We make teaching kits and sell them to schools through dealers. The dealers ask for a four-wheel mecanum robot car kit that pupils build, program and take apart again.

1. Volume is 5,000 kits a year. Making cost should stay under 40 euros a kit, cells included, coding board excluded.
2. It drives ahead, sideways and slantwise, and turns on the spot, on hard indoor floors. It reaches at least 0.4 m/s on the level and climbs a 10° ramp with its load.
3. It carries 0.2 kg of pupils' building blocks. These use 4.8 mm holes on an 8 mm grid, and one beam must be able to span the car.
4. Built, with the coding board out, it fits our storage tray: 220 x 155 x 110 mm. It weighs at most 600 g with cells and clears 10 mm under its belly.
5. It runs at 7.4 V on the 18650 cells that schools stock (18.4 x 65 mm), draws at most 12 W while driving, and lasts four hours of lessons. A 6 to 9 V pack must also work.
6. The micro:bit coding board plugs in upright and comes out by hand. Its edge is 52 mm wide and 1.6 mm thick, with 40 contacts at 1.27 mm.
7. It measures the distance to obstacles from 5 cm to 3 m, straight ahead and up to 80° to either side, while the car stands still.
8. It follows a line of 20 mm black tape on a white floor, and obeys an infrared handset from in front or behind.
9. At least eight sockets stay free for add-on sensors.
10. Pupils build it with hand tools and without soldering. One wheel or one motor can be replaced alone.
11. Holding all four wheels still for ten seconds does no damage.

# The design

## What the brief loads

I take 0.53 kg for the car with cells, and 0.2 kg of blocks. With no suspension, an uneven floor can leave the weight on two diagonal wheels: 0.73 x 9.81 / 2 = 3.6 N each. That is the load case for rollers, shafts and motor mounts; blocks all on one wing can add about 1 N, which their margins cover.

On the ramp each wheel needs 0.73 x 9.81 x sin 10° x 0.024 / 4 = 0.0075 N m.

## Main choices

| Question | Taken | Set aside |
|---|---|---|
| Frame | The main circuit board is the frame | A separate plate under the board: one more large piece, and more mass |
| Wheel size | 48 mm | 40 mm: the motor mounting nuts would clear the floor by only 8 mm. 60 mm works, but needs 12 mm more wheelbase for the same gap between wheels |
| Rollers | One barrel held at both ends, 36 in all | A central carrier with split rollers: 72 barrels to mould |
| Pan servo | Upside down, its case turning with the head | Standing on the deck with the same face on top: about 115 mm high, over the limit of 110 |
| Coding board and sockets | A second board on 20 mm standoffs | All on one board: 12 sockets and the coding board's own would compete with the motor electronics between head and cells |

The head is at the nose, the second board in the middle and the cells at the rear. Wheelbase is 109 mm and track 112 mm. Between the wheels the chassis board widens into two wings, 131 mm across, each with 3 x 6 block holes. The innermost columns are 88 mm apart, eleven steps of 8, so a beam on stacked blocks can bridge both wings over the shield.

## A wheel that stays round

Nine rollers per wheel lie at 45°, their axes 19.3 mm from the axle. Each barrel is 9.4 mm across in the middle and 7.2 at its ends. Contact passes to the next roller 20° from the middle. There the tread's edge reaches 19.3 cos 20° + 6.93 sin 20° + 3.6 x 0.97 = 24.0 mm, the same as the middle, so the car doesn't bob.

A roller turns on a 1.5 mm stainless pin that spans 20.7 mm between lobes. Its pockets are flared at the mouth, so it is free over 21.4 mm. With 3.6 N taken as a point load at mid-span, the stress is 3.6 x 21.4 / 4 / 0.33 = 58 MPa; hard-drawn wire bears over 1000.

The lobes stay 0.65 mm off the floor, less 0.1 of pin play and the tread's squash, which is to be measured. That suits hard floors and rules out carpet.

The inner half's pockets pinch the pins by 0.08 mm, so nine rollers stay in line while the outer half goes on over three dowels. Three screws from the inner side pass both webs and bite into the hub cap. Two wheels are mirror images of the other two, which costs a second pair of moulds.

## Drives

A yellow TT gear motor turns at 200 rpm, which gives π x 0.048 x 200 / 60 = 0.50 m/s unloaded. It is rated 0.02 N m and stalls at 0.078, against the 0.0075 needed on the ramp.

The wheel hangs on the motor's nylon shaft, its middle 20.8 mm from the bearing. The contact wanders 6.3 mm to either side along a roller, and a stalled wheel can push forwards with 0.078 / 0.024 = 3.3 N at the floor, and as hard sideways. Taking the flatted section as 3.9 x 3.7 mm, the stress is (3.6 x 27.1 + 3.3 x 24) / 8.9 + 3.3 x 27.1 / 9.4 = 29 MPa; moist nylon yields at about 45. Each turn reverses 3.6 x 27.1 / 8.9 = 11 MPa at the shaft's shoulder, whose life is to be tested.

Each motor hangs from an aluminium block under the board. The upward load acts at most 49 mm outboard of the block, and the side push 36 mm below the board: 3.6 x 49 + 3.3 x 36 = 295 N mm. Over the block's 15 mm width, less two 3.2 mm holes, the 1.6 mm board sees 295 / 3.7 = 80 MPa. Fore and aft it sees (3.6 x 20.5 + 3.3 x 36) / 2.13 = 90; even summed, that is half of glass-epoxy's 345.

## A head that looks aside

An ultrasonic ranger covers the distances whatever the obstacle's colour, which infrared ranging doesn't. The 9 g servo turns it 90° each way. About 30 g at 30 mm radius, brought to 500°/s in 0.05 s, takes 0.005 N m; the servo is rated 0.05.

The servo's horn is screwed to a small base plate. Four building-block axle pins and half bushes hold that plate on the deck.

## Materials and processes

| Piece | Material | Process | What it asks of the shape |
|---|---|---|---|
| Chassis and shield boards | FR4, 1.6 mm | etched, routed, parts placed | rounded inner corners |
| Motor block | aluminium 6061-T6 | sawn from flat bar, drilled, tapped | plain faces |
| Wheel halves, hub cap | ABS | injection moulded | everything opens along the axle |
| Roller core | PP | injection moulded | taper both ways from the middle |
| Roller tread | TPE | moulded over the core | a core that carries it |
| Face bracket | acrylic, 3 mm | laser-cut, bent hot | one straight bend |
| Head base | acrylic, 3 mm | laser-cut, drilled | flat |
| Sensor spacer | acrylic, 3 mm | laser-cut | flat |

Moulds pay for wheels: 20,000 wheels and 180,000 rollers a year. The head's plates are needed 5,000 times, so they are cut from sheet without moulds.

Motors, servo, ranger, cell holder, sockets, pins and screws are bought.

## Power that survives pupils

Two cells in series feed two step-down converters: 5 V at 4 A for the motors, and a separate 5 V for logic, servo and ranger, so a motor stall doesn't pull the logic down. A resettable fuse links the cells; it holds 2.6 A, against 12 / 7.4 = 1.6 A while driving. The pack's inlet has a fuse of the same size, because a 6 V pack must give 12 / 6 = 2 A; one that holds 1.5 A would stop at 1.5 x 6 = 9 W. The inlet's socket, behind the cells, takes 10 A and the slide switch 6, so a stall's 5 A or so harms neither.

The motors' converter runs fully on when its supply is low. Allowing 0.15 ohm for fuse, switch and copper, a 6 V pack leaves it 6 - 2 x 0.15 = 5.7 V, enough to hold 5 V. A rail that sagged to 4.2 V could cost the car its 0.4 m/s.

The slide switch has three positions, cells, off and pack, so only one source ever feeds the car. Cells and a weaker pack together would bear 12 W, but not a lasting stall of all four wheels. In the middle the switch cuts every drive.

On the shield, two- and four-way sockets carry 5 V and three-way ones 3.3 V, always on pin 2, so a sensor lead swapped there never meets another supply.

## Sensors and leads

Two reflective sensors look down 14.4 mm apart, so both see a 20 mm line when centred, and one leaves it after 2.8 mm of drift. Three spacers lower each one to 18 mm above the floor. One infrared receiver faces forward and one back. Two headlights flank the head.

All leads plug into the boards. The short ones turn round the shield's right edge and keep off the wing's block holes. The ranger's lead slides under the shield as the head pans, with 15 mm to spare at either end.

## Building and repair

Boards arrive soldered, motors with their leads on, and wheels built. Pupils then:

1. screw on the standoffs, bolt motors to blocks, and blocks to the chassis;
2. plug in the chassis leads;
3. fit the head base, then the head, and drive its centre screw from below;
4. screw on the shield and plug in its leads;
5. push on the wheels, like hands on each diagonal, and drive one screw in each;
6. snap in the cells.

A wheel comes off by the screw behind its cap's centre hole. A motor then comes off its block by two screws from outside and its plug.

## Check against the brief

| Need | Verdict |
|---|---|
| Cost | Not costed: parts and moulds must be priced against 40 euros before release. Served by the board as frame, stock motors, whole rollers and head plates without moulds |
| All directions | Met by the roller layout; straightness to be tested |
| 0.4 m/s | To be tested under load: 0.50 unloaded, and 0.4 leaves a fifth of stall torque for drag |
| 10° ramp | Met on torque: 0.0075 N m a wheel, 0.02 rated; grip to be tested |
| 0.2 kg of blocks | Met: all on one wing's outer column gives 3.4 MPa of 345 at the weakest row of 4.8 mm holes; a beam needs stacked blocks to pass over the shield |
| Tray | Met: 196 mm long with the head swinging, 137 wide, 97 high, in 220 x 155 x 110 |
| 600 g | About 530 g estimated; to be weighed |
| 10 mm clearance | Met: 12 mm under the motor nuts |
| 12 W driving | To be tested; at rated torque about 4 x 0.4 A x 5 V = 8 W for the motors |
| Stock cells | Met: the holder takes two of 18.4 x 65 mm |
| Four hours | To be tested; 4 x 0.3 A = 1.2 Ah, so cells of 2 Ah; at 12 W these last 2 / 1.6 = 1.25 h, so a lesson's average must be measured |
| 6 to 9 V pack | Met at 6 V on current and voltage: the inlet's fuse holds 2.6 A against 2, and the motor rail stays at 5 V. For 9 V the converters' input rating must be checked. Speed is to be tested, as on the cells. The converter, socket and switch this takes add cost |
| Coding board | Met on fit: upright slot 52.2 x 1.9 mm for the 52 x 1.6 edge, 40 contacts at 1.27; pull by hand to be tested |
| 80° each side | Met: 90° less half a spline tooth, 360 / 21 / 2 = 8.6°, is 81°; the servo's travel is to be measured |
| 5 cm to 3 m, tape, handset | To be tested |
| Eight free sockets | Met: ten |
| Hand tools | Met: 39 screws, no soldering |
| One wheel or motor alone | Met: one screw frees a wheel, two more and a plug its motor |
| Ten-second stall | To be tested; each motor is held to about 1 A, and the switch never joins cells and pack |

Weak spots still open:

- The motors have no encoders, so unequal motors make the car drift, most of all sideways. The program must trim each motor; failing that, encoders are needed.
- With no suspension, a wheel can lift on an uneven floor. The board's twist must be worked out; if it is too stiff, one axle must pivot.
- The line sensors sit high, which costs contrast; each has a trimmer. If that isn't enough, two more spacers and longer leads must bring them to 12 mm.

design.py (build123d, millimetres) builds the pieces and their assembly, and ends with product, the parts list, where each made piece names the folder of its shop programs. Its other words: bodies: what moves as one, the first standing still; joins: how the copies of a body hold; joints: a tree, each at 0 in the pose drawn; holds_by: the pair that keeps a setting, or hand, or load; stops: copies that meet at the end of a range; rolls: how it runs on the floor; cables: drawn only; order: each copy with the way it comes from, and how far; show: about six seconds of the product at work; along: threaded on before the wire is fixed; carries: the load of its use; yearly: how many are made in a year; spec: the ratings, loads, sizes and flows of such a product; drives: what moves each axis; tools: tool points with their payload. Part 1 of 2:

FILE: design.py
"""Four-wheel mecanum teaching car. The nose points to -y, the car's left side to +x."""
import math
from functools import cache

from build123d import *


UP = (Align.CENTER, Align.CENTER, Align.MIN)
DOWN = (Align.CENTER, Align.CENTER, Align.MAX)
AFT = (Align.CENTER, Align.MIN, Align.CENTER)

# ---------------------------------------------------------------- running gear
WHEEL_D = 48
WHEELBASE = 109
TRACK = 112
AXLE_Z = WHEEL_D / 2
ROLLERS = 9
ROLLER_ANGLE = 45
ROLLER_ORBIT = 19.3  # roller axes from the axle
ROLLER_D = WHEEL_D - 2 * ROLLER_ORBIT
TREAD_L = 19.6
TREAD_END_D = 7.2  # the barrel that keeps the wheel's outline round
CORE_L = 20.2  # its ends stand proud of the tread as thrust faces
CORE_D, CORE_END_D, CORE_BORE = 4.8, 4.3, 1.7
PIN_D, PIN_L, PIN_CHAMFER = 1.5, 24, 0.2
LOBE_FACE = CORE_L / 2 + 0.25  # along the roller, from its middle
LOBE_R, LOBE_TIP = 3.5, 18.3  # its round tip, and that tip's centre along the roller's radius: it stays 0.6 off the floor
LOBE_ROOT_R, LOBE_ROOT = 4.3, 12.5
LOBE_Y, LOBE_Z = 7.7, 7.5  # LOBE_Z: the widest line of lobes and rim
LOBE_BLEND = 2
SCOOP_R = ROLLER_D / 2 + 0.55  # clears a tread that has taken up the play of core and pin
POCKET_GRIP, POCKET_PLAY = 0.08, 0.03  # the inner half's pockets pinch the pins, and hold the rollers in line while the outer half goes on
POCKET_LEAD, POCKET_R = 0.35, 0.5  # lead-in at the mouth, and corner radius
RIM_R, RIM_ROUND = 14.3, 4.9  # the rim is a ring of round section
DISH_R = 14.8
CUP_R, CUP_Z = 11.9, 10.4  # the dish ends here, at the hub cap
DRUM_R = 13.6
GROOVE_R, GROOVE_Z = 16, 9.2  # cores the side plate out from behind
WEB_T = 1.5
DOWELS, DOWEL_R, DOWEL_HOLE, DOWEL_PLAY, DOWEL_H = 3, 10, 2.5, 0.15, 4  # they centre and clock the halves before the pins enter
CAP_D, CAP_SEAT, CAP_FLOOR = 23.3, 6.8, 1.2
CAP_RIM, CAP_HUB_D, CAP_HOLE, CAP_DIP = 1.7, 7.6, 5.4, 1
CAP_DRAFT, GATE_FLAT = 0.08, 0.35  # a shallow flat on the rim keeps the gate's vestige, 0.5 at most, off the cup's wall
SPOKES, SPOKE_W, STEM_W, FORK_R = 5, 1, 2.4, 5.8
BEAD_W, BEAD_H = 0.8, 0.4  # frames each of the five large windows
FLUTE_L, FLUTE_W, FLUTE_AT, STUD_D = 2, 0.8, 4.8, 1.3
WHEEL_SCREW_R, WHEEL_SCREWS = 7.8, 3
BOSS_D, BOSS_PILOT = 4.4, 1.75
SLEEVE_D, SLEEVE_FLOOR, SLEEVE_GRIP, WELL_D = 8.4, 1.6, 0.06, 5.2  # a light press on the motor's shaft
TAPPER_D, TAPPER_CLEAR, TAPPER_L, WHEEL_SCREW_L, TIP_ROOM = 2.2, 2.4, 6.5, 8, 0.5
BOSS_BORE = WHEEL_SCREW_L - 2 * WEB_T + TIP_ROOM

# TT gear motor: shaft 5.4 with flats 3.7 apart, two M3 holes 17.5 apart
MOTOR_X = 25  # the gearbox's middle plane
GEARBOX_W, GEARBOX_T = 22.5, 18.8
GEARBOX_NOSE, GEARBOX_TAIL, NECK_END, CAN_END, MOTOR_END = 11.3, 26.3, 37.5, 46, 53  # from the shaft
NECK_T, CAN_D, CAN_T = 17, 20.2, 15.1
SHAFT_D, SHAFT_FLAT, SHAFT_OUT = 5.4, 3.7, 9
MOUNT_BACK, MOUNT_PITCH = 20.5, 17.5
CASE_SCREW_BACK, CASE_SCREW_PITCH = 24, 11
HOOK_BACK, LUG_AT = 31, 14.3
TAG_BACK, TAG_PITCH = 48, 11
SHAFT_TIP = TRACK / 2 - (MOTOR_X + GEARBOX_T / 2 + SHAFT_OUT)  # from the wheel's middle plane
SLEEVE_END = SHAFT_TIP + 7.6

BLOCK_H, BLOCK_W, BLOCK_T = 23, 15, 5
BLOCK_TOP_HOLE = 3
BLOCK_HOLE = 3.2
LOCK_NUT_H = 4  # ISO 10511 M3
BLOCK_TAP_PITCH, BLOCK_TAP_DEPTH, BLOCK_DRILL_DEPTH, M3_CORE = 10, 6, 8, 2.5
BLOCK_X = MOTOR_X - GEARBOX_T / 2 - BLOCK_T / 2
BLOCK_Y = WHEELBASE / 2 - MOUNT_BACK

# ---------------------------------------------------------------- chassis board
BOARD_T = 1.6
BELLY = AXLE_Z + MOUNT_PITCH / 2 + BLOCK_TOP_HOLE
DECK = BELLY + BOARD_T
NOSE_Y, DECK_HALF, END_R = -92.5, 39.5, 13
TAIL_Y = 92
WING_Y, WING_L, WING_HALF, WING_R, NOTCH_R = -2.5, 51, 65.5, 4, 1.5
BRICK_PITCH, BRICK_HOLE = 8, 4.8  # building-block grid
WING_HOLES_X, WING_COLUMNS, WING_ROWS = 6.5 * BRICK_PITCH, 3, 6  # both wings lie on one grid, so that a beam spans them
M3_CLEAR = 3.2
HORN_ACCESS_D, HORN_RELIEF_D = 6, 3  # for the spline's screw, and round the heads of the horn's screws
STANDOFF_L, STANDOFF_AF = 20, 4.7
STANDOFFS = [(31.5, -25.2), (32.8, 23), (-19.3, 17.9), (-19.3, -10)]  # Arduino Uno hole pattern
BLOCK_SCREWS = [(side * BLOCK_X, end * BLOCK_Y + k * BLOCK_TAP_PITCH / 2) for side in (1, -1) for end in (-1, 1) for k in (-1, 1)]

LAMP_D, LAMP_L, LAMP_X, LAMP_Y, LAMP_BEND, LAMP_Z = 10, 13.5, 33.5, -69.5, 4.5, 5.6
LEAD_PITCH, LEAD_W, LEAD_HOLE, LEAD_TAIL = 2.54, 0.5, 0.9, 1.2
RECEIVER_Y = 88
SENSOR_X, SENSOR_Y = 7.2, -81
SENSOR_W, SENSOR_L, SENSOR_H, SENSOR_ROWS = 6.2, 8.8, 8.6, 4.8
ACRYLIC_T, SPACERS = 3, 3
SPACER_WINDOW = (3.3, 5.6)
TRIMMER_X, TRIMMER_Y, TRIMMER_W, TRIMMER_H = 5, -BLOCK_Y, 6.8, 5  # under the board their leads straddle the motor screws' tips, inboard of the nuts
SWITCH_AT = (33.6, -1)  # clear of blocks on the wing
SWITCH_L, SWITCH_W, SWITCH_H, SWITCH_PITCH, SWITCH_POLES, SWITCH_TRAVEL = 13, 11.4, 7.5, 4.7, 4.8, 4  # cells, off and pack lie 2 apart
LEVER_L, LEVER_W, LEVER_H = 4, 3, 5.3
INLET_AT = (20, 89)  # behind the cells, where no gearbox lies under its pins
INLET_PITCH, INLET_PIN, INLET_HOLE = 3.96, 1.14, 1.65
SPARE_HEADER_AT = (2.5, 31.5)
HOLDER_Y, HOLDER_L, HOLDER_W, HOLDER_H, HOLDER_WALL = 63, 75, 41, 21.5, 2
CELL_D, CELL_L, CELL_PITCH, CELL_Z = 18.4, 65, 19.6, 11.8  # 18650 cell
HOLDER_PIN_X, HOLDER_TAIL_W, HOLDER_PIN_HOLE, HOLDER_LIP = 36, 1.6, 1.8, 0.3  # the lips snap over the cells
HOLDER_SCREW_PITCH = 20  # up through the chassis into the rib between the cells

# JST XH sockets and plugs
XH_PITCH, XH_T, XH_H, XH_WALL, XH_FLOOR = 2.5, 5.75, 7, 0.8, 2
XH_PIN, XH_HOLE, XH_ROW, XH_MATED = 0.64, 0.95, 0.525, 9.8  # XH_ROW: the pins' row from the body's middle
GRIP = 0.04  # interference of plugs and building-block bushes
XH_ENDS, XH_BEND = 4.9, 2.2  # XH_BEND: a side-entry socket's pins turn down this far behind it

# ---------------------------------------------------------------- shield
SHIELD_Z = DECK + STANDOFF_L
SHIELD_TOP = SHIELD_Z + BOARD_T
SHIELD_HALF, SHIELD_FRONT, SHIELD_REAR, SHIELD_R = 36.5, -30.5, 29, 3
EDGE_Y, EDGE_L, EDGE_T, EDGE_H = -21.8, 55.6, 7.2, 10.6  # micro:bit edge socket: card 52 x 1.6, 40 contacts at 1.27
EDGE_CONTACTS, EDGE_PITCH, EDGE_TAIL = 40, 1.27, 2.2
ANCHOR_X, ANCHOR_T, ANCHOR_H, ANCHOR_LEG, ANCHOR_SPAN, ANCHOR_HOLE = 26.8, 0.4, 5, 0.8, 4.8, 1.1  # a two-legged board lock in each end of the socket
BARB, BARB_L, BARBS = 0.08, 1.2, 3  # the barbs on a lock's edges bite into the socket's slot
SHIELD_ROWS = [-14.5 + 9 * k for k in range(4)]
SHIELD_REAR_ROW = 22.5
OUTER_COLUMN, SECOND_COLUMN, THIRD_COLUMN = 29.5, 16.5, 4.5
SERVO_HEADER_AT, SERVO_PLUG_L = (-10.5, 15), 14
LINK_X, SIDE_MOUTH = -36, -33.9  # the short leads' sockets on chassis and shield stand clear of blocks on the wing

# socket: (ways, x, y, turn)
SHIELD_SOCKETS = {
    "ranger": (4, 1.5, SHIELD_REAR_ROW, 0), "5 V out": (2, 13.5, SHIELD_REAR_ROW, 0), "power": (2, 23.5, SHIELD_REAR_ROW, 0),
    **{f"outer {k}": (4, OUTER_COLUMN, y, 180) for k, y in enumerate(SHIELD_ROWS)},
    **{f"second {k}": (3, SECOND_COLUMN, y, 180) for k, y in enumerate(SHIELD_ROWS)},
    **{f"third {k}": (3, THIRD_COLUMN, y, 180) for k, y in enumerate(SHIELD_ROWS[2:])},
}
SIDE_SOCKETS = {"i2c": (4, -11.5), "line": (4, 1.4), "rgb": (3, 13.1), "ir": (3, 23.5)}  # (ways, y), facing out of the shield's right edge
DECK_SOCKETS = {"i2c": (4, LINK_X, -20, -90), "line": (4, LINK_X, -6.5, -90), "rgb": (3, LINK_X, 5.8, -90), "ir": (3, LINK_X, 16.8, -90), "power": (2, -4, 37.5, 0)}
CORNERS = {"front left": (1, -1), "front right": (-1, -1), "rear left": (1, 1), "rear right": (-1, 1)}
BELLY_SOCKETS = {name: (2, side * 5, end * 20, 0) for name, (side, end) in CORNERS.items()}

# ---------------------------------------------------------------- head
PAN_Y = -59.5
PEG_COLLAR, PEG_HALF, BUSH_D, BUSH_H, AXLE_RIB = 0.8, 8, 7.4, 4, 1.8  # building-block axle pin and half bush
PEG_FRICTION_D, PEG_LIP_D, PEG_LIP_H = 4.96, 5.2, 0.8  # the pins go in from below: collar and bush pinch chassis and base between them, and the split end hangs free
PEGS = [(x * BRICK_PITCH, y * 1.5 * BRICK_PITCH) for x in (1, -1) for y in (-1, 1)]
BASE_W, BASE_L, BASE_R, BASE_HOLE, BASE_CENTRE_HOLE = 26, 34, 5, 5.1, 5
BASE_Z = DECK
HORN_T, HORN_H, HORN_HUB_D, HORN_REACH = 1.5, 4.5, 7.2, (10.5, 13)
HORN_SCREWS = [(7.5, 0), (-7.5, 0), (0, 10), (0, -10)]
HORN_PILOT, HORN_CLEAR = 0.95, 1.3  # the screws pass up through the base and bite into the horn
# 9 g servo: ears 27.8 apart, spline 4.8
SERVO_L, SERVO_W, SERVO_EARS, SERVO_EAR_T, SERVO_HOLES = 22.8, 12.2, 32.3, 2.5, 27.8
SERVO_UP, SERVO_DOWN, SERVO_AXIS, COLLAR_H, SPLINE_D, SPLINE_H, SPLINE_TEETH = 6.8, 15.9, 6.1, 4, 4.8, 3, 21
SERVO_MID = SERVO_AXIS - SERVO_L / 2
SERVO_LEAD = SERVO_DOWN - 3
HORN_FLOOR, SPLINE_BORE = 2, 5.5
SERVO_Z = BASE_Z + ACRYLIC_T + HORN_FLOOR + SPLINE_H + COLLAR_H + SERVO_UP  # the ears' upper face: it hangs output down
FOOT_Z = SERVO_Z - SERVO_EAR_T - ACRYLIC_T
M2_CLEAR, SQUARE_NUT_H = 2.2, 1.2
LASER_M2, LASER_M3, LASER_PLAY = 2.4, 3.4, 0.5  # laser-cut holes and windows
FACE_Y = -30.2  # the face's front, from the pan axis
BEND_R = ACRYLIC_T
BEND_HALF = 23.6
EYE_H, EYE_PITCH, EYE_D, EYE_L = 17.5, 24, 16, 12  # EYE_H: above the foot's underside
RANGER_L, RANGER_H, RANGER_HOLES = 47, 22, (41, 16)
NOSE_DROP, NOSE_R, NOSE_TIP_R = 8, 3.6, 0.7  # a triangular hole, tip down
BROW, EAR_INNER, EAR_OUTER = 12.7, 7.4, 23  # the ears' roots, from the point between the eyes
EAR = [(EAR_INNER, BROW), (13.2, 25), (22, 28.6), (25.8, 24.5), (EAR_OUTER, BROW)]
CHEEK = [(EAR_OUTER, BROW), (26.1, 2), (BEND_HALF, BEND_R + ACRYLIC_T - EYE_H)]
FOOT = [(BEND_HALF, FACE_Y + BEND_R + ACRYLIC_T), (13, 8.5), (0, 16)]


def row(count, pitch):
    return [((k - (count - 1) / 2) * pitch, 0) for k in range(count)]


def grid(dx, dy):
    return [(x * dx / 2, y * dy / 2) for y in (-1, 1) for x in (-1, 1)]


def slant(angle):
    return math.cos(math.radians(angle)), math.sin(math.radians(angle))


# ================================================================ wheels
# z is the axle, pointing away from the wheel's middle plane; the first roller lies on +x.
ROLLER_PLANE = Plane((ROLLER_ORBIT, 0, 0), x_dir=(1, 0, 0), z_dir=(0, *slant(ROLLER_ANGLE)))
WHEEL_SCREWS_AT = PolarLocations(WHEEL_SCREW_R, WHEEL_SCREWS, start_angle=60).local_locations
DOWELS_AT = PolarLocations(DOWEL_R, DOWELS).local_locations


@cache
def roller_room():
    """What one roller needs of a side plate; it is open toward the middle plane."""
    with BuildPart() as room:
        with BuildSketch(ROLLER_PLANE.offset(LOBE_FACE)):
            with BuildLine():
                CenterArc((0, 0), SCOOP_R, 180, 90)
                Polyline((0, -SCOOP_R), (8, -SCOOP_R), (8, 8), (-SCOOP_R - 4, 8), (-SCOOP_R, 0))
            make_face()
        extrude(amount=-LOBE_FACE - 2)
    return room.part


@cache
def pin_pocket(inner):
    """The seat of a pin's end. Its roof lies on the pin, its floor on the pin's end, and its wall, which runs along the axle, on the pin's chamfer."""
    width = PIN_D - POCKET_GRIP if inner else PIN_D + 2 * POCKET_PLAY
    roof, wall = PIN_D / 2 + POCKET_PLAY, (PIN_L + PIN_D) / 2 - PIN_CHAMFER + POCKET_PLAY
    with BuildPart() as pocket:
        for along, flare, draft in ((PIN_L / 2 + POCKET_PLAY, 0, 0), (LOBE_FACE + POCKET_LEAD, 0, 0.04), (LOBE_FACE - 0.1, POCKET_LEAD + 0.1, 0.04)):
            with BuildSketch(ROLLER_PLANE.offset(along)):
                with Locations((0, -roof)):
                    RectangleRounded(width + 2 * flare, roof + wall - along + flare + draft, POCKET_R + flare, align=(Align.CENTER, Align.MIN))
        loft(ruled=True)
    return pocket.part


@cache
def side_plate():
    """The dished rim with its nine lobes, on half of the drum."""
    flank = math.degrees(math.atan2(LOBE_ROOT_R - LOBE_R, LOBE_TIP - LOBE_ROOT))
    with BuildPart() as lobe:
        with BuildSketch(Plane((LOBE_TIP, LOBE_Y, LOBE_Z), x_dir=(1, 0, 0), z_dir=(0, 0, 1))):
            with BuildLine():
                tip = CenterArc((0, 0), LOBE_R, 0, 90 - flank)
                Polyline(tip @ 1, (LOBE_ROOT - LOBE_TIP, LOBE_ROOT_R), (LOBE_ROOT - LOBE_TIP, 0), tip @ 0)
            make_face()
        revolve(axis=Axis((0, LOBE_Y, LOBE_Z), (1, 0, 0)))
    with BuildPart() as plate:
        with Locations((0, 0, LOBE_Z)):
            Torus(RIM_R, RIM_ROUND, rotation=(0, 0, 3))
        with PolarLocations(0, ROLLERS):
            add(lobe.part)
        fillet([e for e in plate.edges() if e.geom_type == GeomType.BSPLINE], LOBE_BLEND)
        with BuildSketch(Plane.XZ):
            top, lip = LOBE_Z + RIM_ROUND + 0.2, LOBE_Z - LOBE_R + 0.5
            Polygon((0, 0), (WHEEL_D / 2, 0), (WHEEL_D / 2, lip), (GROOVE_R + 0.2, lip), (GROOVE_R, GROOVE_Z - 0.8), (GROOVE_R - 0.8, GROOVE_Z), (CUP_R, GROOVE_Z),
                    (CUP_R + 0.03, CUP_Z), (DISH_R, top), (0, top), align=None)
        revolve(axis=Axis.Z, mode=Mode.SUBTRACT)  # the dish in front, the groove behind
        with PolarLocations(0, ROLLERS):
            add(roller_room(), mode=Mode.SUBTRACT)
        with BuildSketch(Plane.XZ):
            Polygon((CUP_R - 0.2, 0), (DRUM_R - 0.2, 0), (DRUM_R, GROOVE_Z), (CUP_R, GROOVE_Z), align=None)
        revolve(axis=Axis.Z)
    return plate.part


@cache
def make_outer_half_a():
    with BuildPart() as half:
        add(side_plate())
        with PolarLocations(0, ROLLERS):
            add(pin_pocket(inner=False), mode=Mode.SUBTRACT)
        with BuildSketch():
            Circle(CUP_R + 0.5)
            Circle(CAP_HOLE / 2, mode=Mode.SUBTRACT)
            with Locations(*WHEEL_SCREWS_AT):
                Circle(TAPPER_CLEAR / 2, mode=Mode.SUBTRACT)
            with Locations(*DOWELS_AT):
                Circle(DOWEL_HOLE / 2, mode=Mode.SUBTRACT)
        extrude(amount=WEB_T)  # the web, clamped between the inner half's web and the cap's bosses
    return half.part


@cache
def make_inner_half_a():
    with BuildPart() as half:
        add(side_plate())
        with PolarLocations(0, ROLLERS):
            add(pin_pocket(inner=True), mode=Mode.SUBTRACT)
        with BuildSketch(Plane.XZ):
            hole, floor = TAPPER_CLEAR / 2, SHAFT_TIP - SLEEVE_FLOOR
            Polygon((CAP_HOLE / 2, 0), (CUP_R + 0.5, 0), (CUP_R + 0.5, WEB_T), (SLEEVE_D / 2 + 0.3, WEB_T), (SLEEVE_D / 2, SLEEVE_END),
                    (hole, SLEEVE_END), (hole, floor), (WELL_D / 2, floor), align=None)
        revolve(axis=Axis.Z)  # the web, and the sleeve with the centre screw's well
        with BuildSketch(Plane.XY.offset(WEB_T)):
            with PolarLocations((SLEEVE_D / 2 + CUP_R) / 2, WHEEL_SCREWS, start_angle=120):
                Rectangle(CUP_R - SLEEVE_D / 2 + 1, 1.3)
        extrude(amount=5, taper=1)
        with BuildSketch(Plane.XY.offset(SHAFT_TIP)):  # TT motor shaft with two flats
            Circle((SHAFT_D - SLEEVE_GRIP) / 2)
            Rectangle(SHAFT_FLAT - SLEEVE_GRIP, SLEEVE_D, mode=Mode.INTERSECT)
        extrude(amount=SLEEVE_END - SHAFT_TIP, mode=Mode.SUBTRACT)
        with Locations((0, 0, SLEEVE_END)):
            Cone(SHAFT_FLAT / 2 - 0.1, SHAFT_D / 2 + 0.45, 1.3, align=DOWN, mode=Mode.SUBTRACT)  # lead-in
        with Locations(*WHEEL_SCREWS_AT):
            Cylinder(TAPPER_CLEAR / 2, WEB_T, align=UP, mode=Mode.SUBTRACT)
        with Locations(*DOWELS_AT):
            Cone((DOWEL_HOLE - DOWEL_PLAY) / 2 - 0.04, (DOWEL_HOLE - DOWEL_PLAY) / 2, DOWEL_H, align=DOWN)
        chamfer(half.edges().filter_by(GeomType.CIRCLE).group_by(Axis.Z)[0], 0.5)
    return half.part


def make_outer_half_b():
    with BuildPart() as half:
        add(mirror(make_outer_half_a(), Plane.XZ, mode=Mode.PRIVATE))
    return half.part


def make_inner_half_b():
    with BuildPart() as half:
        add(mirror(make_inner_half_a(), Plane.XZ, mode=Mode.PRIVATE))
    return half.part


def make_hub_cap():
    """Five forked, fluted spokes over a closed floor, with a stud between each two; three bosses behind it take the wheel's screws."""
    inner, floor = CAP_D / 2 - CAP_RIM, CAP_SEAT + CAP_FLOOR
    arms = [(Vector(FORK_R, way * (STEM_W - SPOKE_W) / 2), Vector(*slant(way * 100 / SPOKES)) * (inner + BEAD_W + 0.2)) for way in (-1, 1)]
    with BuildSketch() as spoke:
        with Locations(((FORK_R + 0.6) / 2, 0)):
            Rectangle(FORK_R + 0.6, STEM_W)
        for root, tip in arms:
            SlotCenterPoint((root + tip) / 2, tip, SPOKE_W)
    with BuildSketch() as crotch:
        Polygon(*arms[0], (CAP_D / 2, 0), *reversed(arms[1]), align=None)
        add(spoke.sketch, mode=Mode.SUBTRACT)
    with BuildPart() as cap:
        with Locations((0, 0, CAP_SEAT)):
            Cone(CAP_D / 2, CAP_D / 2 - CAP_DRAFT, CUP_Z - CAP_SEAT, align=UP)
        with BuildSketch(Plane.XZ):
            flat = GATE_FLAT - CAP_D / 2
            Polygon((flat, CAP_SEAT), (flat + CAP_DRAFT, CUP_Z), (-CAP_D, CUP_Z), (-CAP_D, CAP_SEAT), align=None)
        extrude(amount=CAP_D / 2, both=True, mode=Mode.SUBTRACT)  # the gate's flat
        with BuildSketch(Plane.XY.offset(floor)):
            Circle(inner)
            Circle(CAP_HUB_D / 2, mode=Mode.SUBTRACT)
            with PolarLocations(0, SPOKES):
                add(spoke.sketch, mode=Mode.SUBTRACT)
        extrude(amount=CUP_Z - floor, mode=Mode.SUBTRACT)
        with BuildSketch(Plane.XY.offset(CUP_Z)):
            Circle(CAP_D / 2 + 1)
            Circle(inner + BEAD_W, mode=Mode.SUBTRACT)
            with PolarLocations(0, SPOKES):
                add(crotch.sketch)
        extrude(amount=-BEAD_H, mode=Mode.SUBTRACT)  # the rim lies lower than the beads
        with Locations((0, 0, CUP_Z)):
            Cone(CAP_HUB_D / 2 - 0.5, inner - 1.5, CAP_DIP, align=DOWN, mode=Mode.SUBTRACT)  # the spokes dip toward the hub
        with BuildSketch(Plane.XY.offset(CUP_Z)):
            with PolarLocations(FLUTE_AT, SPOKES):
                SlotOverall(FLUTE_L, FLUTE_W)
        extrude(amount=-CAP_DIP - 0.2, mode=Mode.SUBTRACT)
        with Locations((0, 0, floor)), PolarLocations(CAP_HUB_D / 2, SPOKES, start_angle=180 / SPOKES):
            Cylinder(STUD_D / 2, CUP_Z - floor - CAP_DIP / 2, align=UP)
        with Locations((0, 0, CAP_SEAT)):
            Cone(CAP_HOLE / 2, CAP_HOLE / 2 + CAP_DRAFT, CUP_Z - CAP_SEAT, align=UP, mode=Mode.SUBTRACT)
        with Locations((0, 0, WEB_T)), Locations(*WHEEL_SCREWS_AT):
            Cone(BOSS_D / 2, BOSS_D / 2 + 0.1, CAP_SEAT - WEB_T, align=UP)
            Cylinder(BOSS_PILOT / 2, BOSS_BORE, align=UP, mode=Mode.SUBTRACT)
    return cap.part


def core_outline():
    with BuildSketch(Plane.XZ) as outline:
        Polygon((0, -CORE_L / 2), (CORE_END_D / 2, -CORE_L / 2), (CORE_D / 2, 0), (CORE_END_D / 2, CORE_L / 2), (0, CORE_L / 2), align=None)
    return outline.sketch


def make_roller_core():
    with BuildPart() as core:
        revolve(core_outline(), Axis.Z)
        Cylinder(CORE_BORE / 2, CORE_L, mode=Mode.SUBTRACT)
    return core.part


def make_roller_tread():
    with BuildPart() as tread:
        with BuildSketch(Plane.XZ):
            with BuildLine():
                ThreePointArc((TREAD_END_D / 2, -TREAD_L / 2), (ROLLER_D / 2, 0), (TREAD_END_D / 2, TREAD_L / 2))
                Polyline((TREAD_END_D / 2, TREAD_L / 2), (0, TREAD_L / 2), (0, -TREAD_L / 2), (TREAD_END_D / 2, -TREAD_L / 2))
            make_face()
        revolve(axis=Axis.Z)
        revolve(core_outline(), Axis.Z, mode=Mode.SUBTRACT)
    return tread.part


def make_roller_pin():
    with BuildPart() as pin:
        Cylinder(PIN_D / 2, PIN_L, align=UP)
        chamfer(pin.edges().filter_by(GeomType.CIRCLE), PIN_CHAMFER)
    return pin.part


# ================================================================ gear motor, bought as one unit
# The side that lies on the block is z = 0, the wheel is at +z, the motor at -x.
def motor_section(start, across, thick):
    with BuildSketch(Plane((-start, 0, GEARBOX_T / 2), x_dir=(0, 1, 0), z_dir=(1, 0, 0))) as section:
        Circle(across / 2)
        Rectangle(across + 1, thick, mode=Mode.INTERSECT)
    return section.sketch


def make_gearbox():
    middle = (GEARBOX_NOSE - GEARBOX_TAIL) / 2
    with BuildPart() as box:
        with Locations((middle, 0, 0)):
            Box(GEARBOX_NOSE + GEARBOX_TAIL, GEARBOX_W, GEARBOX_T, align=UP)
        fillet(box.edges().filter_by(Axis.Z).group_by(Axis.X)[-1], 4)
        chamfer(box.faces().sort_by(Axis.Z)[-1].edges() + box.faces().sort_by(Axis.Z)[0].edges(), 0.4)
        extrude(motor_section(GEARBOX_TAIL, GEARBOX_W - 0.6, NECK_T), amount=GEARBOX_TAIL - NECK_END)
        extrude(motor_section(GEARBOX_TAIL + 0.5, CAN_D, CAN_T), amount=GEARBOX_TAIL - NECK_END, mode=Mode.SUBTRACT)
        with Locations((middle, GEARBOX_W / 2, GEARBOX_T / 2), (middle, -GEARBOX_W / 2, GEARBOX_T / 2)):
            Box(GEARBOX_NOSE + GEARBOX_TAIL, 0.4, 0.25, mode=Mode.SUBTRACT)  # seam of the case halves
        with BuildSketch(Plane.XY.offset(GEARBOX_T / 2)):
            with Locations((LUG_AT - 0.5, 0)):
                RectangleRounded(6.4, 5, 0.8)
            with Locations((LUG_AT, 0)):
                Circle(1.5, mode=Mode.SUBTRACT)
        extrude(amount=1.4, both=True)  # front lug
        with BuildSketch(Plane.XY.offset(GEARBOX_T / 2)):
            with Locations((LUG_AT, 0)):
                Rectangle(2 * (LUG_AT - GEARBOX_NOSE), 6)
                with Locations((-0.5, 0)):
                    RectangleRounded(6, 4.6, 0.6, mode=Mode.SUBTRACT)
        extrude(amount=0.125, both=True, mode=Mode.SUBTRACT)  # the seam runs round it
        with Locations((0, 0, GEARBOX_T)):
            Cylinder(3.7, 0.8, align=UP)  # shaft bearing
            with Locations((-11, 0)):
                Cylinder(2, 1.8, align=UP)  # locating peg
            with Locations(*[(-CASE_SCREW_BACK, y) for y, _ in row(2, CASE_SCREW_PITCH)]):
                CounterBoreHole(0.9, 1.7, 1.4, 12)
        with Locations((-HOOK_BACK, 0, (GEARBOX_T + NECK_T) / 2 + 1), (-HOOK_BACK, 0, (GEARBOX_T - NECK_T) / 2 - 1)):
            Box(2, 4, 2)  # hooks for the strap
        with Locations(*[(-MOUNT_BACK, y) for y, _ in row(2, MOUNT_PITCH)]):
            Cylinder(BLOCK_HOLE / 2, GEARBOX_T, align=UP, mode=Mode.SUBTRACT)
        Cylinder(SHAFT_D / 2 + 0.05, GEARBOX_T + 1, align=UP, mode=Mode.SUBTRACT)
    return box.part


def make_case_screw():
    with BuildPart() as screw:
        Cylinder(0.9, 9, align=DOWN)
        Cylinder(1.6, 1.2, align=UP)
        with Locations((0, 0, 1.2)):
            add(cross_recess(2, 0.8), mode=Mode.SUBTRACT)
    return screw.part


def make_motor_can():
    with BuildPart() as can:
        extrude(motor_section(GEARBOX_TAIL + 0.5, CAN_D, CAN_T), amount=GEARBOX_TAIL + 0.5 - CAN_END)
    return can.part


def make_brush_cap():
    with BuildPart() as cap:
        extrude(motor_section(CAN_END, CAN_D, CAN_T), amount=-4)
        fillet(cap.faces().sort_by(Axis.X)[0].edges(), 0.8)
        extrude(motor_section(CAN_END + 4, 10, 9), amount=CAN_END + 5 - MOTOR_END)  # rear bush
        with Locations(*[(-TAG_BACK, y, (GEARBOX_T - CAN_T) / 2) for y, _ in row(2, TAG_PITCH)]):
            Box(1.8, 0.4, 2.4, align=DOWN)  # solder tags
    return cap.part


def make_motor_strap():
    length = MOTOR_END - HOOK_BACK + 3
    with BuildPart() as strap:
        with Locations((length / 2 - MOTOR_END, 0, GEARBOX_T / 2)):
            Box(length, 8, NECK_T + 2)
            fillet(strap.edges().filter_by(Axis.Y).group_by(Axis.X)[0], 2)
            with Locations((1, 0, 0)):
                Box(length, 8, NECK_T, mode=Mode.SUBTRACT)
        with Locations((-HOOK_BACK, 0, GEARBOX_T / 2)):
            Box(2, 4.4, GEARBOX_W, mode=Mode.SUBTRACT)
    return strap.part


def make_motor_shaft():
    with BuildPart() as shaft:
        with BuildSketch(Plane.XY.offset(-SHAFT_OUT)):
            Circle(SHAFT_D / 2)
            Rectangle(SHAFT_FLAT, SHAFT_D + 1, mode=Mode.INTERSECT)
        extrude(amount=GEARBOX_T + 2 * SHAFT_OUT)
        Cylinder(SHAFT_D / 2, GEARBOX_T + 0.8, align=UP)
        with Locations((0, 0, GEARBOX_T + SHAFT_OUT), (0, 0, -SHAFT_OUT)):
            Cylinder(BOSS_PILOT / 2, 14, mode=Mode.SUBTRACT)
    return shaft.part


def make_motor_block():
    """The face under the chassis is z = 0; the motor's screws pass along x."""
    with BuildPart() as block:
        Box(BLOCK_T, BLOCK_W, BLOCK_H, align=DOWN)
        with BuildSketch(Plane.YZ):
            with Locations((0, -BLOCK_TOP_HOLE), (0, -BLOCK_TOP_HOLE - MOUNT_PITCH)):
                Circle(BLOCK_HOLE / 2)
        extrude(amount=BLOCK_T, both=True, mode=Mode.SUBTRACT)
        with Locations(*[(0, y) for y, _ in row(2, BLOCK_TAP_PITCH)]):
            Hole(3 / 2, BLOCK_TAP_DEPTH)  # M3
            Hole(M3_CORE / 2, BLOCK_DRILL_DEPTH)
    return block.part


# ================================================================ fasteners
@cache
def cross_recess(width, depth):
    with BuildPart() as recess:
        Box(width, width / 4, depth, align=DOWN)
        Box(width / 4, width, depth, align=DOWN)
        Cone(width / 6, width / 2, depth, align=DOWN, mode=Mode.INTERSECT)
    return recess.part


def screw(d, length, head_d, head_h, point=0.0):
    with BuildPart() as made:
        with BuildSketch(Plane.XZ):
            with BuildLine():
                tip = [(d / 10, -length), (d / 2, point - length)] if point else [(0.38 * d, -length), (d / 2, 0.12 * d - length)]
                Polyline((0.28 * head_d, head_h), (0, head_h), (0, -length), *tip, (d / 2, 0), (head_d / 2, 0), (head_d / 2, 0.42 * head_h))
                RadiusArc((head_d / 2, 0.42 * head_h), (0.28 * head_d, head_h), -0.4 * head_d)
            make_face()
        revolve(axis=Axis.Z)
        with Locations((0, 0, head_h)):
            add(cross_recess(0.54 * head_d, 0.5 * d), mode=Mode.SUBTRACT)
    return made.part


def nut(d, flats, height):
    with BuildPart() as made:
        Cylinder(0.58 * flats, height, align=UP)
        chamfer(made.edges().filter_by(GeomType.CIRCLE), 0.07 * flats)
        with BuildSketch():
            RegularPolygon(flats / 2, 6, major_radius=False)
            Circle(d / 2, mode=Mode.SUBTRACT)
        extrude(amount=height, mode=Mode.INTERSECT)
    return made.part


def make_deck_screw():
    return screw(3, 6, 5.5, 1)


def make_motor_screw():
    return screw(3, 30, 5.6, 2.4)


def make_ranger_screw():
    return screw(3, 8, 5.6, 2.4)


def make_servo_screw():
    return screw(2, 8, 4, 1.6)


def make_wheel_screw():
    return screw(TAPPER_D, WHEEL_SCREW_L, 4.2, 1.8, 1.76)


def make_axle_screw():
    return screw(TAPPER_D, TAPPER_L, 4.2, 1.8, 1.76)


def make_horn_screw():
    return screw(1.2, 6, 2.3, 1, 0.96)


def make_spline_screw():
    return screw(2, 6, 4, 1.6)


def make_m3_nut():
    return nut(3, 5.5, 2.4)


def make_motor_nut():
    with BuildPart() as lock_nut:
        add(make_m3_nut())
        with Locations((0, 0, 2.4)):
            Cone(2.6, 2.2, LOCK_NUT_H - 2.4, align=UP)  # the collar with its nylon ring
            Cylinder(3 / 2, LOCK_NUT_H, align=UP, mode=Mode.SUBTRACT)
    return lock_nut.part


def make_servo_nut():
    """Square, so that the servo's case keeps it from turning."""
    with BuildPart() as square:
        Box(4, 4, SQUARE_NUT_H, align=UP)
        Cylinder(2 / 2, SQUARE_NUT_H, align=UP, mode=Mode.SUBTRACT)
    return square.part


def make_standoff():
    return nut(3, STANDOFF_AF, STANDOFF_L)


# ================================================================ boards
def socket_place(ways, x, y, turn):
    return Location((x, y, 0), (0, 0, turn))


def socket_pins(ways, x, y, turn):
    return [tuple((socket_place(ways, x, y, turn) * Pos(u, XH_ROW)).position)[:2] for u, _ in row(ways, XH_PITCH)]


def side_pins(ways, y):
    return [(SIDE_MOUTH + XH_H + XH_BEND, y - u) for u, _ in row(ways, XH_PITCH)]


def moved_by(points, x, y):
    return [(x + u, y + v) for u, v in points]


LAMP_PINS = row(2, LEAD_PITCH)
RECEIVER_PINS = HEADER_PINS = row(3, LEAD_PITCH)
SENSOR_PINS = grid(LEAD_PITCH, SENSOR_ROWS)
TRIMMER_PINS = {side: [(0, -side * LEAD_PITCH), (-side * LEAD_PITCH, 0), (0, side * LEAD_PITCH)] for side in (1, -1)}  # the wiper's lead faces the centre line
SWITCH_PINS = [(u, v) for u, _ in row(2, SWITCH_POLES) for v, _ in row(3, SWITCH_PITCH)]
HOLDER_PINS = grid(2 * HOLDER_PIN_X, CELL_PITCH)
HOLDER_SCREWS = row(2, HOLDER_SCREW_PITCH)
ANCHORS, ANCHOR_PINS = row(2, 2 * ANCHOR_X), [(0, v) for v, _ in row(2, ANCHOR_SPAN)]
SWITCH_HOLE = 1.6
CHASSIS_HOLES = [
    (BRICK_HOLE, [(side * WING_HOLES_X + u, WING_Y + v) for side in (1, -1) for u, _ in row(WING_COLUMNS, BRICK_PITCH) for v, _ in row(WING_ROWS, BRICK_PITCH)]),
    (BRICK_HOLE, moved_by(PEGS, 0, PAN_Y)),
    (HORN_ACCESS_D, [(0, PAN_Y)]),
    (HORN_RELIEF_D, moved_by(HORN_SCREWS, 0, PAN_Y)),
    (TAPPER_CLEAR, moved_by(HOLDER_SCREWS, 0, HOLDER_Y)),
    (M3_CLEAR, STANDOFFS + BLOCK_SCREWS),
]


@cache
def chassis_outline():
    front, rear = WING_Y - WING_L / 2, WING_Y + WING_L / 2
    half = [((DECK_HALF, NOSE_Y), END_R), ((DECK_HALF, front), NOTCH_R), ((WING_HALF, front), WING_R),
            ((WING_HALF, rear), WING_R), ((DECK_HALF, rear), NOTCH_R), ((DECK_HALF, TAIL_Y), END_R)]
    corners = half + [((-x, y), r) for (x, y), r in reversed(half)]
    with BuildSketch() as outline:
        Polygon(*[at for at, _ in corners], align=None)
        for at, radius in corners:
            fillet(outline.vertices().sort_by_distance((*at, 0))[0], radius)
    return outline.sketch


def make_chassis_board():
    leads = [
        (XH_HOLE, [p for socket in DECK_SOCKETS.values() for p in socket_pins(*socket)] + moved_by(HEADER_PINS, *SPARE_HEADER_AT)),
        (XH_HOLE, [p for ways, x, y, _ in BELLY_SOCKETS.values() for p in socket_pins(ways, x, y, 0)]),
        (LEAD_HOLE, [p for side in (1, -1) for p in moved_by(LAMP_PINS, side * LAMP_X, LAMP_Y) + moved_by(RECEIVER_PINS, 0, side * RECEIVER_Y)
                     + moved_by(SENSOR_PINS, side * SENSOR_X, SENSOR_Y) + moved_by(TRIMMER_PINS[side], side * TRIMMER_X, TRIMMER_Y)]),
        (SWITCH_HOLE, moved_by(SWITCH_PINS, *SWITCH_AT)),
        (INLET_HOLE, moved_by(row(2, INLET_PITCH), *INLET_AT)),
        (HOLDER_PIN_HOLE, moved_by(HOLDER_PINS, 0, HOLDER_Y)),
    ]
    with BuildPart() as board:
        with BuildSketch():
            add(chassis_outline())
            for d, points in CHASSIS_HOLES + leads:
                with Locations(*points):
                    Circle(d / 2, mode=Mode.SUBTRACT)
        extrude(amount=BOARD_T)
    return board.part


SHIELD_HOLES = [(M3_CLEAR, STANDOFFS)]


def shield_outline():
    with BuildSketch() as outline:
        with Locations((0, (SHIELD_FRONT + SHIELD_REAR) / 2)):
            RectangleRounded(2 * SHIELD_HALF, SHIELD_REAR - SHIELD_FRONT, SHIELD_R)
    return outline.sketch


def make_shield_board():
    leads = [(XH_HOLE, [p for socket in SHIELD_SOCKETS.values() for p in socket_pins(*socket)] + moved_by(HEADER_PINS, *SERVO_HEADER_AT)),
             (XH_HOLE, [p for socket in SIDE_SOCKETS.values() for p in side_pins(*socket)]),
             (ANCHOR_HOLE, [p for u, _ in ANCHORS for p in moved_by(ANCHOR_PINS, u, EDGE_Y)])]
    with BuildPart() as board:
        with BuildSketch():
            add(shield_outline())
            for d, points in SHIELD_HOLES + leads:
                with Locations(*points):
                    Circle(d / 2, mode=Mode.SUBTRACT)
        extrude(amount=BOARD_T)
    return board.part


# ================================================================ parts on the boards, which lie at z = 0
def xh_socket(ways, tail=BOARD_T + LEAD_TAIL):
    length = (ways - 1) * XH_PITCH + XH_ENDS
    with BuildPart() as socket:
        Box(length, XH_T, XH_H, align=UP)
        with Locations((0, 0, XH_FLOOR)):
            Box(length - 2 * XH_WALL, XH_T - 2 * XH_WALL, XH_H, align=UP, mode=Mode.SUBTRACT)
            with Locations(*[(u, XH_T / 2) for u, _ in row(2, length - 4)]):
                Box(1.2, 2 * XH_WALL, XH_H, align=UP, mode=Mode.SUBTRACT)  # keyways
        with Locations(*[(u, XH_ROW, -tail) for u, _ in row(ways, XH_PITCH)]):
            Box(XH_PIN, XH_PIN, tail + XH_H - 1, align=UP)
    return socket.part


def xh_side_socket(ways):
    """It lies on the board with its -y side."""
    length, board = (ways - 1) * XH_PITCH + XH_ENDS, -XH_T / 2
    with BuildPart() as socket:
        add(xh_socket(ways, tail=XH_BEND + XH_PIN / 2))
        with Locations(*[(u, XH_ROW, -XH_BEND) for u, _ in row(ways, XH_PITCH)]):
            Box(XH_PIN, XH_ROW - board + BOARD_T + LEAD_TAIL, XH_PIN, align=(Align.CENTER, Align.MAX, Align.CENTER))
        with Locations(*[(u, board) for u, _ in row(2, length - XH_WALL)]):
            Box(XH_WALL, 3, 2 * XH_BEND, align=(Align.CENTER, Align.MIN, Align.MAX))  # outriggers
    return socket.part


def xh_plug(ways):
    length = (ways - 1) * XH_PITCH + XH_ENDS
    with BuildPart() as plug:
        with Locations((0, 0, XH_FLOOR)):
            Box(length - 2 * XH_WALL + GRIP, XH_T - 2 * XH_WALL + GRIP, XH_MATED - XH_FLOOR, align=UP)
            chamfer(plug.faces().sort_by(Axis.Z)[0].edges(), 0.3)
            with Locations(*[(u, XH_T / 2 - XH_WALL, 0.5) for u, _ in row(2, length - 4)]):
                Box(1, 1.4, XH_H - XH_FLOOR, align=UP)  # keys
        with Locations((0, 0, XH_MATED)):
            Box(length, XH_T - 2 * XH_WALL + GRIP, 0.9, align=DOWN)  # finger ledge
        with Locations(*[(u, XH_ROW) for u, _ in row(ways, XH_PITCH)]):
            Box(XH_PIN - GRIP, XH_PIN - GRIP, XH_MATED, align=UP, mode=Mode.SUBTRACT)
            with Locations((0, 0, XH_MATED)):
                Box(1.8, 1.8, 2, align=DOWN, mode=Mode.SUBTRACT)  # wire entries
    return plug.part


def make_socket_2():
    return xh_socket(2)


def make_socket_3():
    return xh_socket(3)


def make_socket_4():
    return xh_socket(4)


def make_side_socket_3():
    return xh_side_socket(3)


def make_side_socket_4():
    return xh_side_socket(4)


def make_plug_2():
    return xh_plug(2)


def make_plug_3():
    return xh_plug(3)


def make_plug_4():
    return xh_plug(4)


def make_battery_inlet():
    """JST VH, two ways. The pins' row is y = 0; the wall that locks the plug stands toward the cells."""
    with BuildPart() as socket:
        with Locations((0, -1.4, 0)):
            Box(7.9, 6.8, 3.4, align=UP)
        with Locations((0, -4.3, 0)):
            Box(6, 1, 9.4, align=UP)
        with Locations(*[(u, 0, -BOARD_T - LEAD_TAIL) for u, _ in row(2, INLET_PITCH)]):
            Box(INLET_PIN, INLET_PIN, BOARD_T + LEAD_TAIL + 9, align=UP)
    return socket.part


def make_spare_header():
    with BuildPart() as header:
        with Locations(*HEADER_PINS):
            Box(LEAD_PITCH, LEAD_PITCH, LEAD_PITCH, align=UP)
            with Locations((0, 0, -BOARD_T - LEAD_TAIL)):
                Box(XH_PIN, XH_PIN, 11.3, align=UP)
    return header.part


def make_servo_header():
    """Three angled pins, which point to +y."""
    with BuildPart() as header:
        with Locations((0, LEAD_PITCH)):
            Box(3 * LEAD_PITCH, LEAD_PITCH, LEAD_PITCH, align=UP)
        with Locations(*HEADER_PINS):
            with Locations((0, 0, (LEAD_PITCH + XH_PIN) / 2)):
                Box(XH_PIN, XH_PIN, BOARD_T + LEAD_TAIL + 1.6, align=DOWN)
            with Locations((0, 0, LEAD_PITCH / 2)):
                Box(XH_PIN, 9.8, XH_PIN, align=AFT)
    return header.part


def make_servo_plug():
    with BuildPart() as plug:
        with Locations((0, 1.5 * LEAD_PITCH, LEAD_PITCH / 2)):
            Box(3 * LEAD_PITCH, SERVO_PLUG_L, LEAD_PITCH - 0.1, align=AFT)
            with Locations(*HEADER_PINS):
                Box(XH_PIN - GRIP, 7, XH_PIN - GRIP, align=AFT, mode=Mode.SUBTRACT)
                with Locations((0, SERVO_PLUG_L - 2)):
                    Box(1.8, 2, 1.8, align=AFT, mode=Mode.SUBTRACT)
    return plug.part


def make_edge_socket():
    with BuildPart() as socket:
        Box(EDGE_L, EDGE_T, EDGE_H, align=UP)
        fillet(socket.edges().filter_by(Axis.Z), 1.2)
        with Locations((0, 0, EDGE_H)):
            Box(52.2, 1.9, 7.6, align=DOWN, mode=Mode.SUBTRACT)
        chamfer(socket.faces().sort_by(Axis.Z)[-1].inner_wires()[0].edges(), 0.7)
        with Locations(*ANCHORS):
            Box(ANCHOR_T, ANCHOR_SPAN + ANCHOR_LEG, ANCHOR_H, align=UP, mode=Mode.SUBTRACT)
        with Locations(*[(u, 0, 6.5) for u, _ in row(2, EDGE_L)]):
            Cylinder(0.5, 0.6, rotation=(0, 90, 0), mode=Mode.SUBTRACT)  # a dimple in each end
    return socket.part


def make_edge_anchor():
    """Its legs are soldered through the shield, and take the card's pull and lean off the contacts' tails."""
    with BuildPart() as anchor:
        Box(ANCHOR_T, ANCHOR_SPAN + ANCHOR_LEG, ANCHOR_H, align=UP)
        with BuildSketch(Plane.YZ):
            with Locations(*[(0, ANCHOR_H / 2 + v) for v, _ in row(BARBS, BARB_L)]):
                Trapezoid(ANCHOR_SPAN + ANCHOR_LEG + 2 * BARB, BARB_L, math.degrees(math.atan2(BARB_L, BARB)))
        extrude(amount=ANCHOR_T / 2, both=True)
        with Locations(*ANCHOR_PINS):
            Box(ANCHOR_T, ANCHOR_LEG, BOARD_T + LEAD_TAIL, align=DOWN)
    return anchor.part


def make_edge_contacts():
    """The solder tails, which stand out along the socket's front."""
    with BuildPart() as tails:
        with Locations((0, -EDGE_T / 2 - 0.1)):
            Box(EDGE_CONTACTS * EDGE_PITCH, 0.2, 0.2, align=UP)
        with Locations(*moved_by(row(EDGE_CONTACTS, EDGE_PITCH), 0, -EDGE_T / 2 - EDGE_TAIL / 2)):
            Box(0.55, EDGE_TAIL, 0.4, align=UP)
    return tails.part


def make_headlight():
    """A 10 mm lamp that lies on bent leads and shines to -y."""
    with BuildPart() as lamp:
        with BuildSketch(Plane.XY.offset(LAMP_Z)):
            with BuildLine():
                Polyline((0, -LAMP_BEND - LAMP_L), (0, -LAMP_BEND), (LAMP_D / 2 + 0.5, -LAMP_BEND), (LAMP_D / 2 + 0.5, -LAMP_BEND - 2),
                         (LAMP_D / 2, -LAMP_BEND - 2), (LAMP_D / 2, LAMP_D / 2 - LAMP_BEND - LAMP_L))
                CenterArc((0, LAMP_D / 2 - LAMP_BEND - LAMP_L), LAMP_D / 2, 270, 90)
            make_face()
        revolve(axis=Axis((0, 0, LAMP_Z), (0, 1, 0)))
        with Locations(*LAMP_PINS):
            with Locations((0, -LAMP_BEND / 2, LAMP_Z)):
                Box(LEAD_W, LAMP_BEND + LEAD_W, LEAD_W)
            with Locations((0, 0, LAMP_Z)):
                Box(LEAD_W, LEAD_W, LAMP_Z + BOARD_T + LEAD_TAIL, align=DOWN)
    return lamp.part


def make_infrared_receiver():
    with BuildPart() as receiver:
        with Locations((0, 0, 0.8)):
            Box(6, 3, 6.2, align=UP)
        chamfer(receiver.edges().filter_by(Axis.Y).group_by(Axis.Z)[-1], 0.5)
        with Locations((0, -1.3, 4.2)):
            Sphere(2.2, arc_size1=0, rotation=(90, 0, 0), align=UP)
        with Locations(*[(u, 0, 0.8) for u, _ in RECEIVER_PINS]):
            Box(LEAD_W, LEAD_W, 0.8 + BOARD_T + LEAD_TAIL, align=DOWN)
    return receiver.part


def make_line_sensor():
    """Emitter and phototransistor look down; the leads rise through the spacers and the board."""
    with BuildPart() as sensor:
        Box(SENSOR_W, SENSOR_L, SENSOR_H, align=DOWN)
        with Locations(*[(u, SENSOR_L / 2, -SENSOR_H) for u, _ in row(2, SENSOR_W)]):
            Box(0.8, 2.4, SENSOR_H / 2, align=UP, mode=Mode.SUBTRACT)  # the notches that mark its rear end
        with Locations(*[(0, v, -SENSOR_H) for v, _ in row(2, 4.2)]):
            Cylinder(1.7, 2, align=UP, mode=Mode.SUBTRACT)
            with Locations((0, 0, 2)):
                Sphere(1.5)
        with Locations(*SENSOR_PINS):
            Box(LEAD_W, LEAD_W, SPACERS * ACRYLIC_T + BOARD_T + LEAD_TAIL, align=UP)
    return sensor.part


def make_sensor_spacer():
    with BuildPart() as spacer:
        with BuildSketch():
            RectangleRounded(SENSOR_W, SENSOR_L, 0.5)
            RectangleRounded(*SPACER_WINDOW, 0.3, mode=Mode.SUBTRACT)
        extrude(amount=ACRYLIC_T)
    return spacer.part


def make_trimmer():
    with BuildPart() as trimmer:
        Box(TRIMMER_W, TRIMMER_W, TRIMMER_H, align=UP)
        with Locations((0, 0, TRIMMER_H)):
            Cylinder(1.9, 0.3, align=DOWN, mode=Mode.SUBTRACT)
            add(cross_recess(3, 1.2), mode=Mode.SUBTRACT)
        with Locations(*TRIMMER_PINS[1]):
            Cylinder(LEAD_W / 2, BOARD_T + LEAD_TAIL, align=DOWN)
    return trimmer.part


def make_switch_base():
    with BuildPart() as base:
        Box(SWITCH_W - 0.8, SWITCH_L, SWITCH_H - 0.4, align=UP)
        with Locations((0, 0, SWITCH_H)):
            Box(LEVER_W + 0.2, LEVER_L + SWITCH_TRAVEL, 3, align=DOWN, mode=Mode.SUBTRACT)
        with Locations(*SWITCH_PINS):
            Box(0.5, 1.2, BOARD_T + LEAD_TAIL, align=DOWN)
    return base.part


def make_switch_frame():
    with BuildPart() as frame:
        with Locations((0, 0, SWITCH_H)):
            Box(SWITCH_W, SWITCH_L, 5.8, align=DOWN)
            fillet(frame.edges().filter_by(Axis.Y).group_by(Axis.Z)[-1], 0.6)
            Box(LEVER_W + 0.2, LEVER_L + SWITCH_TRAVEL, 1, align=DOWN, mode=Mode.SUBTRACT)
        Box(SWITCH_W - 0.8, SWITCH_L, SWITCH_H - 0.4, align=UP, mode=Mode.SUBTRACT)
        with Locations((0, -3.6, 3.8), (0, 3.6, 3.8)):
            Box(SWITCH_W, 2.2, 1.8, mode=Mode.SUBTRACT)
        with Locations((0, 0, 2.5)):
            Box(SWITCH_W, 1, 3, mode=Mode.SUBTRACT)
    return frame.part


def make_switch_lever():
    with BuildPart() as lever:
        with Locations((0, 0, SWITCH_H - 3)):
            Box(LEVER_W, LEVER_L, LEVER_H + 3, align=UP)
        fillet(lever.faces().sort_by(Axis.Z)[-1].edges(), 0.4)
    return lever.part

def make_cell_holder():
    steps = [(HOLDER_L / 2 - HOLDER_WALL, HOLDER_H), (HOLDER_L / 2 - HOLDER_WALL, 17.5), (33.4, 15.3), (25, 15.3), (21.5, 12), (10, 11), (8.5, 7.5)]
    cells = [(0, v) for v, _ in row(2, CELL_PITCH)]
    with BuildPart() as holder:
        Box(HOLDER_L - 1.2, HOLDER_W, HOLDER_H, align=UP)
        with Locations(*cells):
            Box(HOLDER_L, 13.5, HOLDER_H, align=UP)  # raised panels behind the contacts
        with BuildSketch(Plane.XZ):
            Polygon(*steps, *[(-x, z) for x, z in reversed(steps)], align=None)
        extrude(amount=HOLDER_W, both=True, mode=Mode.SUBTRACT)
        with BuildSketch(Plane.YZ):
            with Locations(*[(v, CELL_Z) for _, v in cells]):
                Circle(CELL_D / 2)
                Rectangle(CELL_D - 2 * HOLDER_LIP, HOLDER_H, align=(Align.CENTER, Align.MIN))
        extrude(amount=HOLDER_L / 2 - HOLDER_WALL, both=True, mode=Mode.SUBTRACT)
        with BuildSketch(Plane.YZ):
            with Locations(*[(v, 16.8) for _, v in cells]):
                Circle(1.1)
        extrude(amount=HOLDER_L, both=True, mode=Mode.SUBTRACT)
        with Locations(*[(side * HOLDER_L / 2, v) for side in (1, -1) for _, v in cells]):
            Box(2 * HOLDER_WALL + 1, 2.4, 9, align=UP, mode=Mode.SUBTRACT)  # slots for the contacts' tails
        with Locations(*HOLDER_SCREWS):
            Cylinder(BOSS_PILOT / 2, TAPPER_L - BOARD_T + TIP_ROOM + 0.1, align=UP, mode=Mode.SUBTRACT)
    return holder.part


def make_cell_contact():
    """A leaf at the +x end of a cell, drawn 0.2 into the cell that it presses."""
    wall, nose, t = HOLDER_L / 2 - HOLDER_WALL, CELL_L / 2 - 0.2, 0.3
    with BuildPart() as leaf:
        with BuildSketch(Plane.XZ):
            Polygon((wall, 8), (wall, 19), (wall - 1, 19), (nose, CELL_Z + 1), (nose, CELL_Z - 1), (nose + 1, 8), (nose + 1 + t, 8), (nose + t, CELL_Z - 1),
                    (nose + t, CELL_Z + 1), (wall - 1 + t, 19 - t), (wall - t, 19 - t), (wall - t, 8), align=None)
        extrude(amount=2.5, both=True)
        with BuildSketch(Plane.XZ):
            pin, tail = HOLDER_PIN_X, -BOARD_T - LEAD_TAIL
            Polygon((wall - t, 8 + t), (wall - t, 8), (pin - t / 2, 8), (pin - t / 2, tail), (pin + t / 2, tail), (pin + t / 2, 8 + t), align=None)
        extrude(amount=HOLDER_TAIL_W / 2, both=True)
    return leaf.part


def make_cell():
    with BuildPart() as cell:
        Cylinder(CELL_D / 2, CELL_L - 1.2, align=UP)
        chamfer(cell.edges().filter_by(GeomType.CIRCLE), 0.45)
        Cylinder(3.3, CELL_L, align=UP)
    return cell.part


# ================================================================ head
def cross_section(tight=0):
    with BuildSketch() as cross:
        Rectangle(BRICK_HOLE, AXLE_RIB - tight)
        Rectangle(AXLE_RIB - tight, BRICK_HOLE)
        Circle((BRICK_HOLE - tight) / 2, mode=Mode.INTERSECT)
    return cross.sketch


def make_axle_pin():
    """Its collar lies on z = 0: the split pin hangs down, the cross axle stands up."""
    with BuildPart() as pin:
        Cylinder(PEG_FRICTION_D / 2, PEG_HALF - PEG_COLLAR, align=DOWN)
        with Locations((0, 0, PEG_COLLAR - PEG_HALF)):
            Cylinder(PEG_LIP_D / 2, PEG_LIP_H, align=UP)
        chamfer(pin.faces().sort_by(Axis.Z)[0].edges(), 0.4)
        Cylinder(1.5, PEG_HALF, align=DOWN, mode=Mode.SUBTRACT)
        Box(0.8, BUSH_D, PEG_HALF, align=DOWN, mode=Mode.SUBTRACT)
        Cylinder(3.1, PEG_COLLAR, align=UP)
        extrude(cross_section(), amount=PEG_COLLAR + PEG_HALF)
        chamfer(pin.faces().sort_by(Axis.Z)[-1].edges().filter_by(GeomType.CIRCLE), 0.3)
    return pin.part


def make_half_bush():
    with BuildPart() as bush:
        with BuildSketch(Plane.XZ):
            r, h = BUSH_D / 2, BUSH_H
            Polygon((0, 0), (r, 0), (r, 1.2), (r - 0.7, h / 2 - 0.3), (r - 0.7, h / 2 + 0.3), (r, h - 1.2), (r, h), (0, h), align=None)
        revolve(axis=Axis.Z)
        chamfer(bush.faces().sort_by(Axis.Z)[0].edges() + bush.faces().sort_by(Axis.Z)[-1].edges(), 0.25)
        extrude(cross_section(GRIP), amount=BUSH_H, mode=Mode.SUBTRACT)
        with Locations((0, 0, BUSH_H)):
            Cylinder(BRICK_HOLE / 2 + 0.1, 0.5, align=DOWN, mode=Mode.SUBTRACT)
    return bush.part


def make_head_base():
    with BuildPart() as base:
        with BuildSketch():
            RectangleRounded(BASE_W, BASE_L, BASE_R)
            Circle(BASE_CENTRE_HOLE / 2, mode=Mode.SUBTRACT)
            with Locations(*PEGS):
                Circle(BASE_HOLE / 2, mode=Mode.SUBTRACT)
            with Locations(*HORN_SCREWS):
                Circle(HORN_CLEAR / 2, mode=Mode.SUBTRACT)
        extrude(amount=ACRYLIC_T)
    return base.part


def make_servo_horn():
    """Its arms lie on z = 0, the hub stands up."""
    with BuildPart() as horn:
        with BuildSketch():
            SlotOverall(2 * HORN_REACH[0], 4)
            SlotOverall(2 * HORN_REACH[1], 4, rotation=90)
            with Locations(*HORN_SCREWS):
                Circle(HORN_PILOT / 2, mode=Mode.SUBTRACT)
        extrude(amount=HORN_T)
        Cylinder(HORN_HUB_D / 2, HORN_H, align=UP)
        with Locations((0, 0, HORN_FLOOR)):
            extrude(Pos(0, 0, HORN_FLOOR) * spline_section(), amount=HORN_H, mode=Mode.SUBTRACT)
        Cylinder(M2_CLEAR / 2, HORN_H, align=UP, mode=Mode.SUBTRACT)
    return horn.part


def spline_section():
    with BuildSketch() as section:
        Polygon(*[Vector(*slant(180 * k / SPLINE_TEETH)) * (SPLINE_D / 2 - 0.22 * (k % 2)) for k in range(2 * SPLINE_TEETH)], align=None)
    return section.sketch
